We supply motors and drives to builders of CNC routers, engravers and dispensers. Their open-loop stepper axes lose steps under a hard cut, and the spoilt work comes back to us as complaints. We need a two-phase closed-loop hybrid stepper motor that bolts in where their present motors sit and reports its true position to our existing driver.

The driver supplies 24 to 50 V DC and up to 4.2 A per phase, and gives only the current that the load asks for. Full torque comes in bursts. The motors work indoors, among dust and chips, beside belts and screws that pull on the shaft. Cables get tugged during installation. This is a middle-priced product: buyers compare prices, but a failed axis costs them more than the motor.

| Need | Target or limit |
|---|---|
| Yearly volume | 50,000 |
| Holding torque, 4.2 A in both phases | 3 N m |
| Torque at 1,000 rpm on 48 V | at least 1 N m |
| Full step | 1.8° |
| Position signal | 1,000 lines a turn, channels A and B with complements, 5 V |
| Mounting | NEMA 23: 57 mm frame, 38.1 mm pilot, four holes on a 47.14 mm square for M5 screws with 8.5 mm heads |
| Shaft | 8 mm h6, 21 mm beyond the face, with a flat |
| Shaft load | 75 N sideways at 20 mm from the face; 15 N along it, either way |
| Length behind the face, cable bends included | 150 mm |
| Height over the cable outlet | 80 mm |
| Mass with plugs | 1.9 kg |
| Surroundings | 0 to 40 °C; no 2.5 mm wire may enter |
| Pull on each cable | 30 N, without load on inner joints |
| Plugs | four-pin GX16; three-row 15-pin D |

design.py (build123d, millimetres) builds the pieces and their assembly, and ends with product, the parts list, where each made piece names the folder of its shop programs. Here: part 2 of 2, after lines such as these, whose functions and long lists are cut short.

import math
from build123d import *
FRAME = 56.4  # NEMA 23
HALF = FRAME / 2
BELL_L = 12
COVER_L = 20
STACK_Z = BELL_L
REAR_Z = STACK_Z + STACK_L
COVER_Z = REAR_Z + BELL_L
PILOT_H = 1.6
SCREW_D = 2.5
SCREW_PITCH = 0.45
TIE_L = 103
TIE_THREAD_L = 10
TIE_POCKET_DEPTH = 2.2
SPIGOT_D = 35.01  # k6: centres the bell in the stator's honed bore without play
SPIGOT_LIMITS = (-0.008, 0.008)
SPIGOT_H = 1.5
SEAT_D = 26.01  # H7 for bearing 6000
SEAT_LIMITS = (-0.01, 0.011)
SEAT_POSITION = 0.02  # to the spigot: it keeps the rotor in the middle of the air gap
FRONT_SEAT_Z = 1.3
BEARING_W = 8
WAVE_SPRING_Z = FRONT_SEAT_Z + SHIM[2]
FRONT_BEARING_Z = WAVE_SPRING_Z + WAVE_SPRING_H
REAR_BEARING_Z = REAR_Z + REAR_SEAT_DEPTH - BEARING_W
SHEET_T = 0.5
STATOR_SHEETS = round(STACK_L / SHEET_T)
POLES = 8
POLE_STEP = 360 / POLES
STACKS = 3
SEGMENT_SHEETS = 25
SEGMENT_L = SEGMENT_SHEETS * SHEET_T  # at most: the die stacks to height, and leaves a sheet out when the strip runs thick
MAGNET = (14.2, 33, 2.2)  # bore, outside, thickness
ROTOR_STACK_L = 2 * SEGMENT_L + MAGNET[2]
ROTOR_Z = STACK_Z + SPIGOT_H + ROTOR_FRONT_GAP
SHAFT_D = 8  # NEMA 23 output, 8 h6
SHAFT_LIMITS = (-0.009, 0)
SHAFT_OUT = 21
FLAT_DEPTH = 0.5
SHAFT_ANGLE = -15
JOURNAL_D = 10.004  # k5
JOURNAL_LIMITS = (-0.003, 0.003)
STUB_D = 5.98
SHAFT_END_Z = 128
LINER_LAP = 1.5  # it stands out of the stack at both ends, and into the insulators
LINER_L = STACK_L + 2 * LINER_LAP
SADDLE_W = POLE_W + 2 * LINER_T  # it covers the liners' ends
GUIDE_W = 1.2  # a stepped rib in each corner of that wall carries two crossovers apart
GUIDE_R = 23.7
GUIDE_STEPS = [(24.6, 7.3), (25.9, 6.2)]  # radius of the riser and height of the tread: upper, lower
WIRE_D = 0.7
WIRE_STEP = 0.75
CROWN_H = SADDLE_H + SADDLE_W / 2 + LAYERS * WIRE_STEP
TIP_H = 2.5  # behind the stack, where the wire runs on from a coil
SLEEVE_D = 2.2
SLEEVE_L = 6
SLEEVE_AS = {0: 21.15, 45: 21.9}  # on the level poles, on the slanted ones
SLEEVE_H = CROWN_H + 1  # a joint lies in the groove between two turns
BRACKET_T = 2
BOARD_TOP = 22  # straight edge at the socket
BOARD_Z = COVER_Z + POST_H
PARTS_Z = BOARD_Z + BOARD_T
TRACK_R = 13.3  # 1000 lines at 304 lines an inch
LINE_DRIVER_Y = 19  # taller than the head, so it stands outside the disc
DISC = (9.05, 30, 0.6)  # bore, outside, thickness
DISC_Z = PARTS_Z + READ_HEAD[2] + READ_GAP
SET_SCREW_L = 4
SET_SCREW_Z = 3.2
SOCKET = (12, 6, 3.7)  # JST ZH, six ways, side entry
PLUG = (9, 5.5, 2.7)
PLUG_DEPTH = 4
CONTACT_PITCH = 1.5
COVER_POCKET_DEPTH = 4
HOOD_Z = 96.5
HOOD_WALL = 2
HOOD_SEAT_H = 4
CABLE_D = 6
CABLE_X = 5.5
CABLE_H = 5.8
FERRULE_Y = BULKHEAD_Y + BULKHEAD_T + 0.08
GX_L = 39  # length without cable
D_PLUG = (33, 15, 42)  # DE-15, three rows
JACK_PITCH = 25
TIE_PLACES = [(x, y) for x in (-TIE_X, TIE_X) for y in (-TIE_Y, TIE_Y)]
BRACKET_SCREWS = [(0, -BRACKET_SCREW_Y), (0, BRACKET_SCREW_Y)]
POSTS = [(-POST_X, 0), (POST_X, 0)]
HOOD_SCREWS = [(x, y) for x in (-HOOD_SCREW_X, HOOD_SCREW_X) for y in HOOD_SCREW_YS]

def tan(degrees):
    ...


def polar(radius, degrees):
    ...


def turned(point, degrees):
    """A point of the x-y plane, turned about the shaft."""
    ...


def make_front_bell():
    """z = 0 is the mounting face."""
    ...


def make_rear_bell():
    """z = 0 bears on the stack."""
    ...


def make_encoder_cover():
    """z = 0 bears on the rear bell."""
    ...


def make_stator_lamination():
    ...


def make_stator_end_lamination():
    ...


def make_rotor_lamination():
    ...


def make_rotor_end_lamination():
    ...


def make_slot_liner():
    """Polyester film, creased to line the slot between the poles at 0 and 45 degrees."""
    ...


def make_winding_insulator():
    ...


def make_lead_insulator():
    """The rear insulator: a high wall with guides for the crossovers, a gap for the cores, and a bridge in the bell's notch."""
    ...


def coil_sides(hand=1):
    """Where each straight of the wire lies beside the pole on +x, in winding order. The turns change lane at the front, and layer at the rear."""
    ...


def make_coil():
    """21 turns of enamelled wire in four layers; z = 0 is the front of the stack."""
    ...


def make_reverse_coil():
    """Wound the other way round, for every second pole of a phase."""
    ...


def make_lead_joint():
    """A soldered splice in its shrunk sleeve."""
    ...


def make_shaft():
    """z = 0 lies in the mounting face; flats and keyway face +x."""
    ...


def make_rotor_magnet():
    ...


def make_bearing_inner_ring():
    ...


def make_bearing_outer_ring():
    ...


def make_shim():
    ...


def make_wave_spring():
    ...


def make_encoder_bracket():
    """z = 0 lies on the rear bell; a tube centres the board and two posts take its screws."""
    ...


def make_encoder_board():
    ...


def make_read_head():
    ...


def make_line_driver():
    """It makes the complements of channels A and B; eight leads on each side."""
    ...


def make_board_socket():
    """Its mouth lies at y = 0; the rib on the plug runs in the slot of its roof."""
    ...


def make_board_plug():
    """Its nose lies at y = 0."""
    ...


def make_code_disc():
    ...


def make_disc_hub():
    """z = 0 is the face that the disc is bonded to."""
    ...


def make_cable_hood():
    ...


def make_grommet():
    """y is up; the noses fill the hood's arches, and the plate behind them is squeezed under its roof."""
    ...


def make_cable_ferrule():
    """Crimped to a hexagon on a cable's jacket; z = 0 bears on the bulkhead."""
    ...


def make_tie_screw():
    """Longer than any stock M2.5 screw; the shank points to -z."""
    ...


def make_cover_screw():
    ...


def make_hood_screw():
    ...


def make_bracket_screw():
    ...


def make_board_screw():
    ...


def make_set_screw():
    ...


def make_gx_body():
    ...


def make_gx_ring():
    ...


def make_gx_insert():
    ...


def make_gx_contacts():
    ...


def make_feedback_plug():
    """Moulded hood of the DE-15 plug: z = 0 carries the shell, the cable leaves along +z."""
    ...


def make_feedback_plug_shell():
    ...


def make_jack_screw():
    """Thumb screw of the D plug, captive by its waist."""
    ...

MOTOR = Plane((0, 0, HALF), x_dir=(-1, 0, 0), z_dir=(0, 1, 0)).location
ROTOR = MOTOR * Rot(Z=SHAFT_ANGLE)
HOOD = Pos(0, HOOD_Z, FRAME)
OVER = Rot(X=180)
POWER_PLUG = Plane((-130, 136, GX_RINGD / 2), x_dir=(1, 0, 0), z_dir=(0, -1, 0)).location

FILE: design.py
FEEDBACK_PLUG = Plane((-160, 138, D_PLUG[1] / 2), x_dir=(1, 0, 0), z_dir=(0, -1, 0)).location
POLE_ANGLES = [k * POLE_STEP for k in range(POLES)]
PHASES = [[180, 270, 0, 90], [135, 225, 315, 45]]  # poles in winding order; each phase is one unbroken wire
HANDS = {pole: -1 if k % 2 else 1 for phase in PHASES for k, pole in enumerate(phase)}  # the winder reverses from pole to pole
COIL_POLES, REVERSE_POLES = [[pole for pole in HANDS if HANDS[pole] == hand] for hand in (1, -1)]
JOINT_POLES = [180, 45, 135, 0]  # where the joints of A+, A-, B+ and B- lie
STACK_STARTS = [ROTOR_Z + k * ROTOR_STACK_L for k in range(STACKS)]

# North segments lie as stamped, south segments are turned over; like poles meet between stacks
SEGMENT_STARTS = [z + k * (SEGMENT_L + MAGNET[2]) for z in STACK_STARTS for k in (0, 1)]
SEGMENT_SOUTH = [(k + 1) // 2 % 2 == 1 for k in range(2 * STACKS)]
SEGMENTS = [ROTOR * (Pos(Z=z + SEGMENT_L) * OVER if south else Pos(Z=z)) for z, south in zip(SEGMENT_STARTS, SEGMENT_SOUTH)]

# Wiring
CORE_D = 1.4
SIGNAL_D = 0.9
JACKET_END_Z = 110.5  # inside the hood, behind the ferrules
LOOP = [(-CABLE_X, CABLE_H, 112.2), (-8, 5.2, 116), (-8, 5.2, 123), (4.8, 8.3, 123)]  # slack of the power cores in the hood: across, above the frame, along
LOOP_SPREADS = [(-1, -0.3), (-1, -0.3), (-1, 1), (1.5, 1)]  # the cores lie side by side round each of its corners
CORE_STEP = 1.5
SIGNAL_H = 1.8  # the feedback cores pass under that loop
LEAD_H = 4.8  # behind the stack, where the wire passes under the crossovers
OVER_H = CROWN_H - WIRE_STEP  # and where it passes over its own coil
GUIDE_RUN = 2  # a crossover runs level this far on each side of a guide
START, FINISH = 0, -1  # the two leads of a coil
TERMINALS = [(phase[lead], lead) for phase in PHASES for lead in (START, FINISH)]
POWER_RUN = [(2.6, 82, 63.6), (-3.3, 70, 65.1), (-11, 61, 65.8), (-26, 53, 64.4), (-43, 50, 60.5), (-61, 50, 55), (-88, 52, 43), (-112, 61, 27), (-126, 77, 14)]
FEEDBACK_RUN = [(-11, 81, 64.5), (-21, 71.5, 67.5), (-31, 65, 70.3), (-49, 56, 74), (-65, 52, 74.4), (-100, 50, 68), (-132, 53, 48), (-153, 68, 22)]


def world(point):
    return (MOTOR * Pos(*point)).position


def cable(d, finish, points, ways):
    return {"d": d, "finish": finish, "through": [["stator", list(p), list(w.normalized())] for p, w in zip(points, ways)]}


def free_wire(d, finish, points):
    """A wire that flows through its points."""
    return cable(d, finish, points, [b - a for a, b in zip([points[0], *points[:-1]], [*points[1:], points[-1]])])


def laid_wire(d, finish, corners):
    """A wire that is laid from corner to corner, with bends of 3.2 diameters."""
    corners = [world(c) for c in corners]
    points, ways = [corners[0]], [corners[1] - corners[0]]
    for before, corner, after in zip(corners, corners[1:], corners[2:]):
        into, out = (corner - before).normalized(), (after - corner).normalized()
        leg = 3.2 * d * tan(into.get_angle(out) / 2)
        points += [corner - into * leg, corner + out * leg]
        ways += [into, out]
    return cable(d, finish, [*points, corners[-1]], [*ways, ways[-1]])


def jacket(x, run, plug, plug_l):
    """A cable from inside the hood, through its ferrule and the grommet, to its plug."""
    inside = [Vector(x, y, FRAME + CABLE_H) for y in (JACKET_END_Z, HOOD_Z)]
    points = [*inside, *map(Vector, run), (plug * Pos(Z=plug_l)).position]
    ways = [Vector(0, -1, 0)] * 2 + [(c - b).normalized() + (b - a).normalized() for a, b, c in zip(points[1:], points[2:], points[3:])] + [Vector(0, 1, 0)]
    return cable(CABLE_D, "black rubber", points, ways)


def on_pole(pole, along, across, height):
    """A point behind the stack, measured along and across a pole."""
    return (*turned((along, across), pole), REAR_Z + height)


def coil_lead(pole, lead, height=TIP_H):
    return on_pole(pole, *coil_sides(HANDS[pole])[lead], height)


def sleeve_point(pole, across, outward):
    """Core and winding wire enter a sleeve side by side, at the end toward the hood."""
    return on_pole(pole, SLEEVE_AS[pole % 90] + outward, -across if pole > 90 else across, SLEEVE_H)


def guide_run(step):
    """Where a crossover lies on a tread: along the pole, across it to the guide, and behind the stack."""
    radius, tread = GUIDE_STEPS[step]
    along = turned((radius, -GUIDE_W / 2), POLE_STEP / 2)[0] + WIRE_D / 2
    return along, along * tan(POLE_STEP / 2), tread + WIRE_D / 2


def crossover(pole, next_pole):
    """The winding wire runs on from one coil's finish, over the upper tread of one guide and the lower tread of the next, to the next coil's start."""
    (upper, upper_apex, upper_h), (lower, lower_apex, lower_h) = guide_run(0), guide_run(1)
    along, across = coil_sides(HANDS[pole])[FINISH]
    if HANDS[pole] > 0:
        leaving = [on_pole(pole, upper, across, upper_h)]
    else:  # the finish lies on the far side, so the wire first goes over its own coil
        leaving = [on_pole(pole, along, across, LEAD_H), on_pole(pole, along, -SADDLE_W / 2, OVER_H), on_pole(pole, along, SADDLE_W / 2, OVER_H), on_pole(pole, upper, upper_apex - GUIDE_RUN, upper_h)]
    between = [(upper, -upper_apex, upper_h), (upper, GUIDE_RUN - upper_apex, upper_h), (lower, -SADDLE_W / 2, lower_h), (lower, lower_apex, lower_h)]
    arriving = [on_pole(next_pole, lower, GUIDE_RUN - lower_apex, lower_h), coil_lead(next_pole, START, LEAD_H), coil_lead(next_pole, START)]
    return laid_wire(WIRE_D, "copper", [coil_lead(pole, FINISH), *leaving, *[on_pole(pole + POLE_STEP, *corner) for corner in between], *arriving])


def tail(pole, lead, joint_pole):
    """One end of a phase's wire, turned inside a guide into its joint."""
    along, across = coil_sides(HANDS[pole])[lead]
    turn = (*polar(GUIDE_R - WIRE_D, pole - POLE_STEP / 2 + 2), REAR_Z + LEAD_H)
    rise = on_pole(pole, along - WIRE_D / 5, across - 1, LEAD_H - WIRE_D)
    entry = [sleeve_point(joint_pole, SLEEVE_L, SLEEVE_D / 2), sleeve_point(joint_pole, SLEEVE_L / 2, CORE_D / 2)]
    return free_wire(WIRE_D, "copper", [world(point) for point in (coil_lead(pole, lead), rise, turn, *entry)])


def phase_core(pole, colour):
    """From the power cable round a slack loop, down between the cables through the rear bell's notch, and over the coil ends to its joint."""
    way, far = 1 if pole > 90 else -1, pole % 90 == 0
    lane, height = SLEEVE_AS[0] - far * CORE_STEP, CROWN_H + CORE_D / 2 + far * CORE_STEP
    out, up = -way * CORE_STEP / 2, CORE_STEP * (0.5 - far)
    leaving = (-CABLE_X - out, HALF + CABLE_H + up, JACKET_END_Z)
    loop = [(x + dx * out, HALF + y + up, z + dz * out) for (x, y, z), (dx, dz) in zip(LOOP, LOOP_SPREADS)]
    drop = [(out, y, REAR_Z + height) for y in (loop[-1][1], lane)]
    apexes = [on_pole(a, lane, way * lane * tan(POLE_STEP / 2), height) for a in range(90, pole, way * 45)]
    return laid_wire(CORE_D, f"{colour} plastic", [leaving, *loop, *drop, *apexes, sleeve_point(pole, SLEEVE_L / 2, -WIRE_D / 2)])


def signal_core(pin, colour):
    """From the feedback cable down through the cover's notch into the board's plug."""
    x, z = (2.5 - pin) * CONTACT_PITCH, PARTS_Z + SOCKET[2] / 2
    across, up = (1 - pin // 2) * 1.2, 0.6 if pin % 2 else -0.6
    leaving = [(CABLE_X + across, HALF + CABLE_H + up, end) for end in (JACKET_END_Z, JACKET_END_Z + 1.5)]
    return laid_wire(SIGNAL_D, f"{colour} plastic", [*leaving, (x, HALF + SIGNAL_H + up, z), (x, BOARD_TOP - PLUG_DEPTH + PLUG[1], z)])


def copies(piece, count):
    return [f"{piece}-{k + 1}" for k in range(count)]


if __name__ == "__main__":
    stator_sheet, rotor_sheet, rotor_end_sheet = make_stator_lamination(), make_rotor_lamination(), make_rotor_end_lamination()
    liner, coil, reverse_coil, lead_joint, ferrule = make_slot_liner(), make_coil(), make_reverse_coil(), make_lead_joint(), make_cable_ferrule()
    magnet, inner_ring, outer_ring = make_rotor_magnet(), make_bearing_inner_ring(), make_bearing_outer_ring()
    tie_screw, cover_screw, hood_screw = make_tie_screw(), make_cover_screw(), make_hood_screw()
    bracket_screw, board_screw, jack_screw = make_bracket_screw(), make_board_screw(), make_jack_screw()
    assembly = Compound(children=[
        MOTOR * make_front_bell(),  # Front bell-1
        MOTOR * Pos(Z=REAR_Z) * make_rear_bell(),  # Rear bell-1
        *[MOTOR * Pos(x, y, TIE_POCKET_DEPTH) * OVER * tie_screw for x, y in TIE_PLACES],  # Tie screw
        *[MOTOR * Pos(Z=STACK_Z + k * SHEET_T) * stator_sheet for k in range(STATOR_SHEETS - 1)],  # Stator lamination
        MOTOR * Pos(Z=REAR_Z - SHEET_T) * make_stator_end_lamination(),  # Stator end lamination-1
        *[MOTOR * Pos(Z=STACK_Z - LINER_LAP) * Rot(Z=a) * liner for a in POLE_ANGLES],  # Slot liner
        MOTOR * Pos(Z=STACK_Z) * OVER * make_winding_insulator(),  # Winding insulator-1
        MOTOR * Pos(Z=REAR_Z) * make_lead_insulator(),  # Lead insulator-1
        *[MOTOR * Pos(Z=STACK_Z) * Rot(Z=a) * coil for a in COIL_POLES],  # Coil
        *[MOTOR * Pos(Z=STACK_Z) * Rot(Z=a) * reverse_coil for a in REVERSE_POLES],  # Reverse coil
        *[MOTOR * Rot(Z=a) * Pos(SLEEVE_AS[a % 90], 0, REAR_Z + SLEEVE_H) * lead_joint for a in JOINT_POLES],  # Lead joint
        ROTOR * make_shaft(),  # Shaft-1
        *[segment * Pos(Z=k * SHEET_T) * rotor_sheet for segment in SEGMENTS for k in range(SEGMENT_SHEETS - 1)],  # Rotor lamination
        *[segment * Pos(Z=SEGMENT_L - SHEET_T) * rotor_end_sheet for segment in SEGMENTS],  # Rotor end lamination
        *[ROTOR * Pos(Z=z + SEGMENT_L) * magnet for z in STACK_STARTS],  # Rotor magnet
        *[MOTOR * Pos(Z=z) * inner_ring for z in (FRONT_BEARING_Z, REAR_BEARING_Z)],  # Bearing inner ring
        *[MOTOR * Pos(Z=z) * outer_ring for z in (FRONT_BEARING_Z, REAR_BEARING_Z)],  # Bearing outer ring
        MOTOR * Pos(Z=FRONT_SEAT_Z) * make_shim(),  # Shim-1
        MOTOR * Pos(Z=WAVE_SPRING_Z) * make_wave_spring(),  # Wave spring-1
        MOTOR * Pos(Z=COVER_Z) * make_encoder_bracket(),  # Encoder bracket-1
        *[MOTOR * Pos(x, y, COVER_Z + BRACKET_T) * bracket_screw for x, y in BRACKET_SCREWS],  # Bracket screw
        MOTOR * Pos(Z=BOARD_Z) * make_encoder_board(),  # Encoder board-1
        *[MOTOR * Pos(x, y, PARTS_Z) * board_screw for x, y in POSTS],  # Board screw
        MOTOR * Pos(0, -TRACK_R, PARTS_Z) * make_read_head(),  # Read head-1
        MOTOR * Pos(0, -LINE_DRIVER_Y, PARTS_Z) * make_line_driver(),  # Line driver-1
        MOTOR * Pos(0, BOARD_TOP, PARTS_Z) * make_board_socket(),  # Board socket-1
        MOTOR * Pos(0, BOARD_TOP - PLUG_DEPTH, PARTS_Z + SOCKET[2] / 2) * make_board_plug(),  # Board plug-1
        ROTOR * Pos(Z=DISC_Z) * make_code_disc(),  # Code disc-1
        ROTOR * Pos(Z=DISC_Z + DISC[2]) * make_disc_hub(),  # Disc hub-1
        ROTOR * Pos(STUB_D / 2 - FLAT_DEPTH + SET_SCREW_L, 0, DISC_Z + DISC[2] + SET_SCREW_Z) * Rot(Y=90) * make_set_screw(),  # Set screw-1
        MOTOR * Pos(Z=COVER_Z) * make_encoder_cover(),  # Encoder cover-1
        *[MOTOR * Pos(x, y, COVER_Z + COVER_L - COVER_POCKET_DEPTH) * cover_screw for x, y in TIE_PLACES],  # Cover screw
        HOOD * make_cable_hood(),  # Cable hood-1
        HOOD * Pos(Y=HOOD_WALL) * Rot(X=90) * make_grommet(),  # Grommet-1
        *[HOOD * Pos(x, FERRULE_Y, CABLE_H) * Rot(X=-90) * ferrule for x in (-CABLE_X, CABLE_X)],  # Cable ferrule
        *[HOOD * Pos(x, y, HOOD_SEAT_H) * hood_screw for x, y in HOOD_SCREWS],  # Hood screw
        POWER_PLUG * make_gx_body(),  # Power plug-1
        POWER_PLUG * make_gx_ring(),  # Power plug ring-1
        POWER_PLUG * make_gx_insert(),  # Power plug insert-1
        POWER_PLUG * make_gx_contacts(),  # Power plug contacts-1
        FEEDBACK_PLUG * make_feedback_plug(),  # Feedback plug-1
        FEEDBACK_PLUG * make_feedback_plug_shell(),  # Feedback plug shell-1
        *[FEEDBACK_PLUG * Pos(X=x) * jack_screw for x in (-JACK_PITCH / 2, JACK_PITCH / 2)],  # Jack screw
    ])

    stack = [*copies("Stator lamination", STATOR_SHEETS - 1), "Stator end lamination-1"]
    rotor_sheets = copies("Rotor lamination", len(SEGMENTS) * (SEGMENT_SHEETS - 1))
    packs = [[*rotor_sheets[k * (SEGMENT_SHEETS - 1):(k + 1) * (SEGMENT_SHEETS - 1)], f"Rotor end lamination-{k + 1}"] for k in range(len(SEGMENTS))]
    segments = [pack[::-1] if south else pack for pack, south in zip(packs, SEGMENT_SOUTH)]  # front to rear
    magnets, liners, insulators = copies("Rotor magnet", STACKS), copies("Slot liner", POLES), ["Winding insulator-1", "Lead insulator-1"]
    coils = dict(zip(COIL_POLES + REVERSE_POLES, copies("Coil", len(COIL_POLES)) + copies("Reverse coil", len(REVERSE_POLES))))
    REAR, FRONT, UP = [0, 1, 0], [0, -1, 0], [0, 0, 1]

    def put(names, way, travel):
        return {"put": names if isinstance(names, list) else [names], "from": way, "travel": travel}

    def stacked(sheets):
        return [{"put": sheets[:1]}, *[put(sheet, REAR, 2) for sheet in sheets[1:]]]

    def made(folder, material, finish, **more):
        return {"folder": folder, "material": material, "finish": finish, **more}

    def bought(name, material, finish, grams, **more):
        return {"bought": name, "material": material, "finish": finish, "grams": grams, **more}

    def thread(male, place, start, end):
        return {"male": male, "d": SCREW_D, "pitch": SCREW_PITCH, "from": [*place, start], "to": [*place, end]}

    def bell_limits(face_z, way):
        """Spigot and bearing seat of a bell; the spigot stands along way from the face on the stack."""
        return {"features": [{"at": [SPIGOT_D / 2, 0, face_z + way * SPIGOT_H / 2], "size": SPIGOT_LIMITS},
                             {"at": [SEAT_D / 2, 0, face_z - way * BEARING_W / 2], "size": SEAT_LIMITS, "position": SEAT_POSITION}]}

    ELECTRICAL_STEEL = "electrical steel M400-50A"
    ROUND_PLUG = "GX aviation plug GX16-4, 4 contacts, 7 mm cable, 200 V, 5 A"
    FEEDBACK = "D-sub plug DE-15, three rows, moulded hood with thumb screws, 1 A"
    product = {
        "name": "57HSE3N closed-loop hybrid stepper motor, NEMA 23",
        "yearly": 50000,
        "pieces": {
            "Front bell": made("front_bell", "aluminium A380", "aluminium", inside="black paint"),
            "Rear bell": made("rear_bell", "aluminium A380", "black paint", threads=[thread(False, place, BELL_L, 0) for place in TIE_PLACES]),
            "Encoder cover": made("encoder_cover", "aluminium A380", "black paint"),
            "Stator lamination": made("stator_lamination", ELECTRICAL_STEEL, "black paint"),  # painted as a stack, outside only; its bore is honed last, once the winding's varnish has cured, then cleaned and oiled
            "Stator end lamination": made("stator_end_lamination", ELECTRICAL_STEEL, "black paint"),
            "Rotor lamination": made("rotor_lamination", ELECTRICAL_STEEL, "steel"),  # ground on the shaft, between its centres, and lacquered 0.005 thick at most
            "Rotor end lamination": made("rotor_end_lamination", ELECTRICAL_STEEL, "steel"),
            "Slot liner": made("slot_liner", "PET", "white plastic", flexible=True),
            "Winding insulator": made("winding_insulator", "PA6-GF30", "white plastic"),
            "Lead insulator": made("lead_insulator", "PA6-GF30", "white plastic"),
            "Coil": made("coil", "copper", "copper", flexible=True),
            "Reverse coil": made("reverse_coil", "copper", "copper", flexible=True),
            "Shaft": made("shaft", "stainless steel 303", "stainless steel"),
            "Encoder bracket": made("encoder_bracket", "PA6-GF30", "black plastic"),
            "Encoder board": made("encoder_board", "FR4", "green"),
            "Disc hub": made("disc_hub", "aluminium 6061-T6", "aluminium"),
            "Cable hood": made("cable_hood", "PA6-GF30", "black plastic"),
            "Grommet": made("grommet", "rubber NBR", "black rubber"),
            "Rotor magnet": bought("ring magnet 33 x 14.2 x 2.2, magnetised along, neodymium N42SH, 150 C", "neodymium magnet", "nickel", 11.5),  # ground to order, and magnetised once the rotor is ground
            "Bearing inner ring": {"bought": "BEARING 6000"},
            "Bearing outer ring": {"bought": "BEARING 6000"},
            "Wave spring": bought("wave spring washer for bearing 6000, 25.6 x 19 x 0.35, 50 N", "spring steel", "bright steel", 0.64, flexible=True),
            "Shim": bought("shim ring 19 x 26 x 1, steel, DIN 988", "steel strip, cold rolled", "steel", 1.9),
            "Lead joint": bought("solder splice in heat-shrink sleeve 2.2 x 6, 600 V 8 A, 135 C", "polyolefin", "yellow plastic", 0.06),
            "Cable ferrule": bought("crimp ferrule with square flange for 6 mm cable, 8.6 x 3.5, tinned brass", "brass", "nickel", 0.5),
            "Read head": bought("reflective optical encoder sensor, 304 lines an inch, gap 0.5 to 1.25, two channels, 5 V 27 mA", "epoxy", "black plastic", 0.03),
            "Line driver": bought("differential line driver RS-422, TSSOP-16, 5 V, 20 mA an output", "epoxy", "black plastic", 0.06),
            "Code disc": bought("reflective code disc 30 x 9 x 0.6, 1000 lines, stainless steel", "stainless steel", "chrome", 3),
            "Board socket": bought("JST ZH socket S6B-ZR-SM4A, 6 ways, 50 V 1 A", "PA6", "white plastic", 0.3),
            "Board plug": bought("JST ZH plug ZHR-6 with crimped contacts, 6 ways, 50 V 1 A", "PA6", "white plastic", 0.2),
            "Tie screw": made("tie_screw", "bolt steel 23MnB4", "zinc steel", threads=[thread(True, (0, 0), TIE_THREAD_L - TIE_L, -TIE_L)]),
            "Cover screw": {"bought": "ISO7045 M2.5x20"},
            "Hood screw": {"bought": "ISO7045 M2.5x8"},
            "Bracket screw": {"bought": "ISO7045 M2x6"},
            "Board screw": {"bought": "TAPPING 2.2x6.5"},
            "Set screw": {"bought": "ISO4026 M3x4"},
            "Power plug": bought(ROUND_PLUG, "zinc alloy, nickel plated", "nickel", 15.2),
            "Power plug ring": bought(ROUND_PLUG, "zinc alloy, nickel plated", "nickel", 5.8),  # it turns on the body to screw onto the socket
            "Power plug insert": bought(ROUND_PLUG, "phenolic", "black plastic", 1.5),
            "Power plug contacts": bought(ROUND_PLUG, "brass, silver plated", "brass", 1.11),
            "Feedback plug": bought(FEEDBACK, "PVC", "black plastic", 14),
            "Feedback plug shell": bought(FEEDBACK, "steel, nickel plated", "nickel", 3.4),
            "Jack screw": bought(FEEDBACK, "steel, nickel plated", "nickel", 2.5),
        },
        "tolerances": {
            "Front bell": bell_limits(BELL_L, 1),
            "Rear bell": bell_limits(0, -1),
            "Shaft": {"features": [{"at": [-SHAFT_D / 2, 0, -PILOT_H], "size": SHAFT_LIMITS},
                                   *[{"at": [-JOURNAL_D / 2, 0, z + BEARING_W / 2], "size": JOURNAL_LIMITS} for z in (FRONT_BEARING_Z, REAR_BEARING_Z)]]},
        },
        "bodies": {
            "stator": ["Front bell-1"],
            "rotor": ["Shaft-1", *sum(packs, []), *magnets, *copies("Bearing inner ring", 2), "Disc hub-1", "Code disc-1", "Set screw-1"],
        },
        # Every machine screw and the set screw go in with thread locker, which no join lists
        "joins": [
            *[[a, b, "press"] for sheets in (stack, *packs) for a, b in zip(sheets, sheets[1:])],  # the pegs keep a pack together until it is clamped or bonded
            *[[sheet, "Shaft-1", "glue"] for sheet in sum(packs, [])],  # epoxy, cured with a comb in the teeth; the key tongues carry the torque
            *[[magnet, sheet, "glue"] for k, magnet in enumerate(magnets) for sheet in (segments[2 * k][-1], segments[2 * k + 1][0])],
            *[[inner, "Shaft-1", "press"] for inner in copies("Bearing inner ring", 2)],
            *[[coil, insulator, "glue"] for coil in coils.values() for insulator in insulators],  # before honing, and with the bells' seats masked, the wound stator is dipped in varnish, which also bonds the crossovers to their guides
            *[[f"Lead joint-{k + 1}", coils[pole], "glue"] for k, pole in enumerate(JOINT_POLES)],  # soldered to its lead, and varnished down on the coil
            ["Code disc-1", "Disc hub-1", "glue"],
            ["Read head-1", "Encoder board-1", "solder"],
            ["Line driver-1", "Encoder board-1", "solder"],
            ["Board socket-1", "Encoder board-1", "solder"],
            ["Board plug-1", "Board socket-1", "press"],  # it plugs in, and its contacts and lock ribs hold it
        ],
        "joints": [{"name": "shaft", "type": "hinge", "on": "stator", "moves": "rotor", "at": [0, 0, HALF], "axis": REAR}],
        # All eight coils and three magnets drive. As on any stepper, the rating is the holding torque, with 4.2 A in both phases and a rise of 80 K;
        #   it turns about 2 N m slowly, and 1.2 at 1000 rpm on 48 V. The closed-loop driver gives only the current that the load asks for,
        #   and the duty must keep the case under 80 C, for the encoder
        "drives": [{"joint": "shaft", "by": ["Coil-1", "Rotor magnet-1"], "rated": 3, "peak": 3, "speed": 6000}],
        # Phases A and B: from the separate driver, 24 to 50 V DC chopped to 4.2 A each; GX16 pins 1 to 4, four cores of 0.5 mm2
        #   (A+ red, A- green, B+ yellow, B- blue), a lead joint, then one wire through four coils of 21 turns, 0.8 ohm.
        # Encoder: 5 V 0.07 A from the driver on D pins 2 and 3 (red, white); A+ and A- on 1 and 13 (black, blue) and B+ and B- on
        #   11 and 12 (yellow, green) go from the board's line driver to the driver's encoder input.
        # There is no brake, fan or stop button: the machine's stop cuts the driver's supply.
        "cables": [
            jacket(CABLE_X, POWER_RUN, POWER_PLUG, GX_L),
            jacket(-CABLE_X, FEEDBACK_RUN, FEEDBACK_PLUG, D_PLUG[2]),
            *[phase_core(pole, colour) for pole, colour in zip(JOINT_POLES, ("red", "green", "yellow", "blue"))],
            *[tail(*terminal, pole) for terminal, pole in zip(TERMINALS, JOINT_POLES)],
            *[crossover(pole, next_pole) for phase in PHASES for pole, next_pole in zip(phase, phase[1:])],
            *[signal_core(pin, colour) for pin, colour in enumerate(("red", "white", "yellow", "green", "blue", "black"))],
        ],
        "order": [
            {"group": "wound stator", "steps": [
                *stacked(stack),
                put(liners, REAR, LINER_L),
                put("Winding insulator-1", FRONT, 10),
                put("Lead insulator-1", REAR, 10),
                *[{"put": [coils[pole]], "in_place": "wound"} for phase in PHASES for pole in phase],
                put(copies("Lead joint", 4), REAR, 5)]},
            *[{"group": f"segment {k + 1}", "steps": stacked(segment)} for k, segment in enumerate(segments)],
            {"group": "rotor", "steps": [
                {"put": ["Shaft-1"]},
                *[put(name, REAR, SHAFT_END_Z) for k, magnet in enumerate(magnets) for name in (f"@segment {2 * k + 1}", magnet, f"@segment {2 * k + 2}")],
                put(["Bearing inner ring-1", "Bearing outer ring-1"], FRONT, 40),
                put(["Bearing inner ring-2", "Bearing outer ring-2"], REAR, 35)]},
            {"group": "board", "steps": [{"put": ["Encoder board-1"]}, put(["Read head-1", "Line driver-1", "Board socket-1"], REAR, 5)]},
            {"group": "code wheel", "steps": [{"put": ["Disc hub-1"]}, put("Code disc-1", FRONT, 5)]},
            # The motor is built upward from the front bell, which lies mouth up, so that shim and spring stay flat in its seat until the bearing shuts them in
            {"put": ["Front bell-1"]},
            put("Shim-1", REAR, 15),
            put("Wave spring-1", REAR, 15),
            put("@wound stator", REAR, 15),
            put("@rotor", REAR, 135),
            put("Rear bell-1", REAR, 35),
            put(copies("Tie screw", 4), FRONT, 110),
            put("Encoder bracket-1", REAR, 22),
            put(copies("Bracket screw", 2), REAR, 20),
            put("@board", REAR, 15),
            put(copies("Board screw", 2), REAR, 15),
            put("@code wheel", REAR, 12),  # home on the shaft's shoulder
            put("Set screw-1", list(world(polar(1, SHAFT_ANGLE)) - world((0, 0))), 30),
            put("Board plug-1", UP, 15),
            put("Encoder cover-1", REAR, 22),
            put(copies("Cover screw", 4), REAR, 28),
            put(copies("Cable ferrule", 2), UP, 15),  # they come crimped on their cables
            put("Grommet-1", UP, 15),
            put("Cable hood-1", UP, 15),
            put(copies("Hood screw", 4), UP, 20),
            # The plugs come fitted to their cables, which go in with the stator and the board's plug
            {"put": ["Power plug-1", "Power plug ring-1", "Power plug insert-1", "Power plug contacts-1"], "from": REAR, "travel": 20},
            {"put": ["Feedback plug-1", "Feedback plug shell-1", *copies("Jack screw", 2)], "from": REAR, "travel": 20},
        ],
        "show": [{"move": {"shaft": 90}, "seconds": 0.7}, {"move": {"shaft": 180}, "seconds": 0.7}, {"move": {"shaft": 1080}, "seconds": 2.6, "steady": True}, {"move": {"shaft": 0}, "seconds": 2}],
        "spec": {
            "grams": 1650,
            "volts": 48,
            "mates": [["Front bell-1", "NEMA 23"]],
            "loads": [{"joint": "shaft", "newton_metres": 3}, {"on": "Shaft-1", "newtons": 75, "way": [0, 0, -1], "at": [0, -20, HALF]},
                      {"on": "Shaft-1", "newtons": 15, "way": FRONT, "at": [0, -SHAFT_OUT, HALF]}],
        },
    }
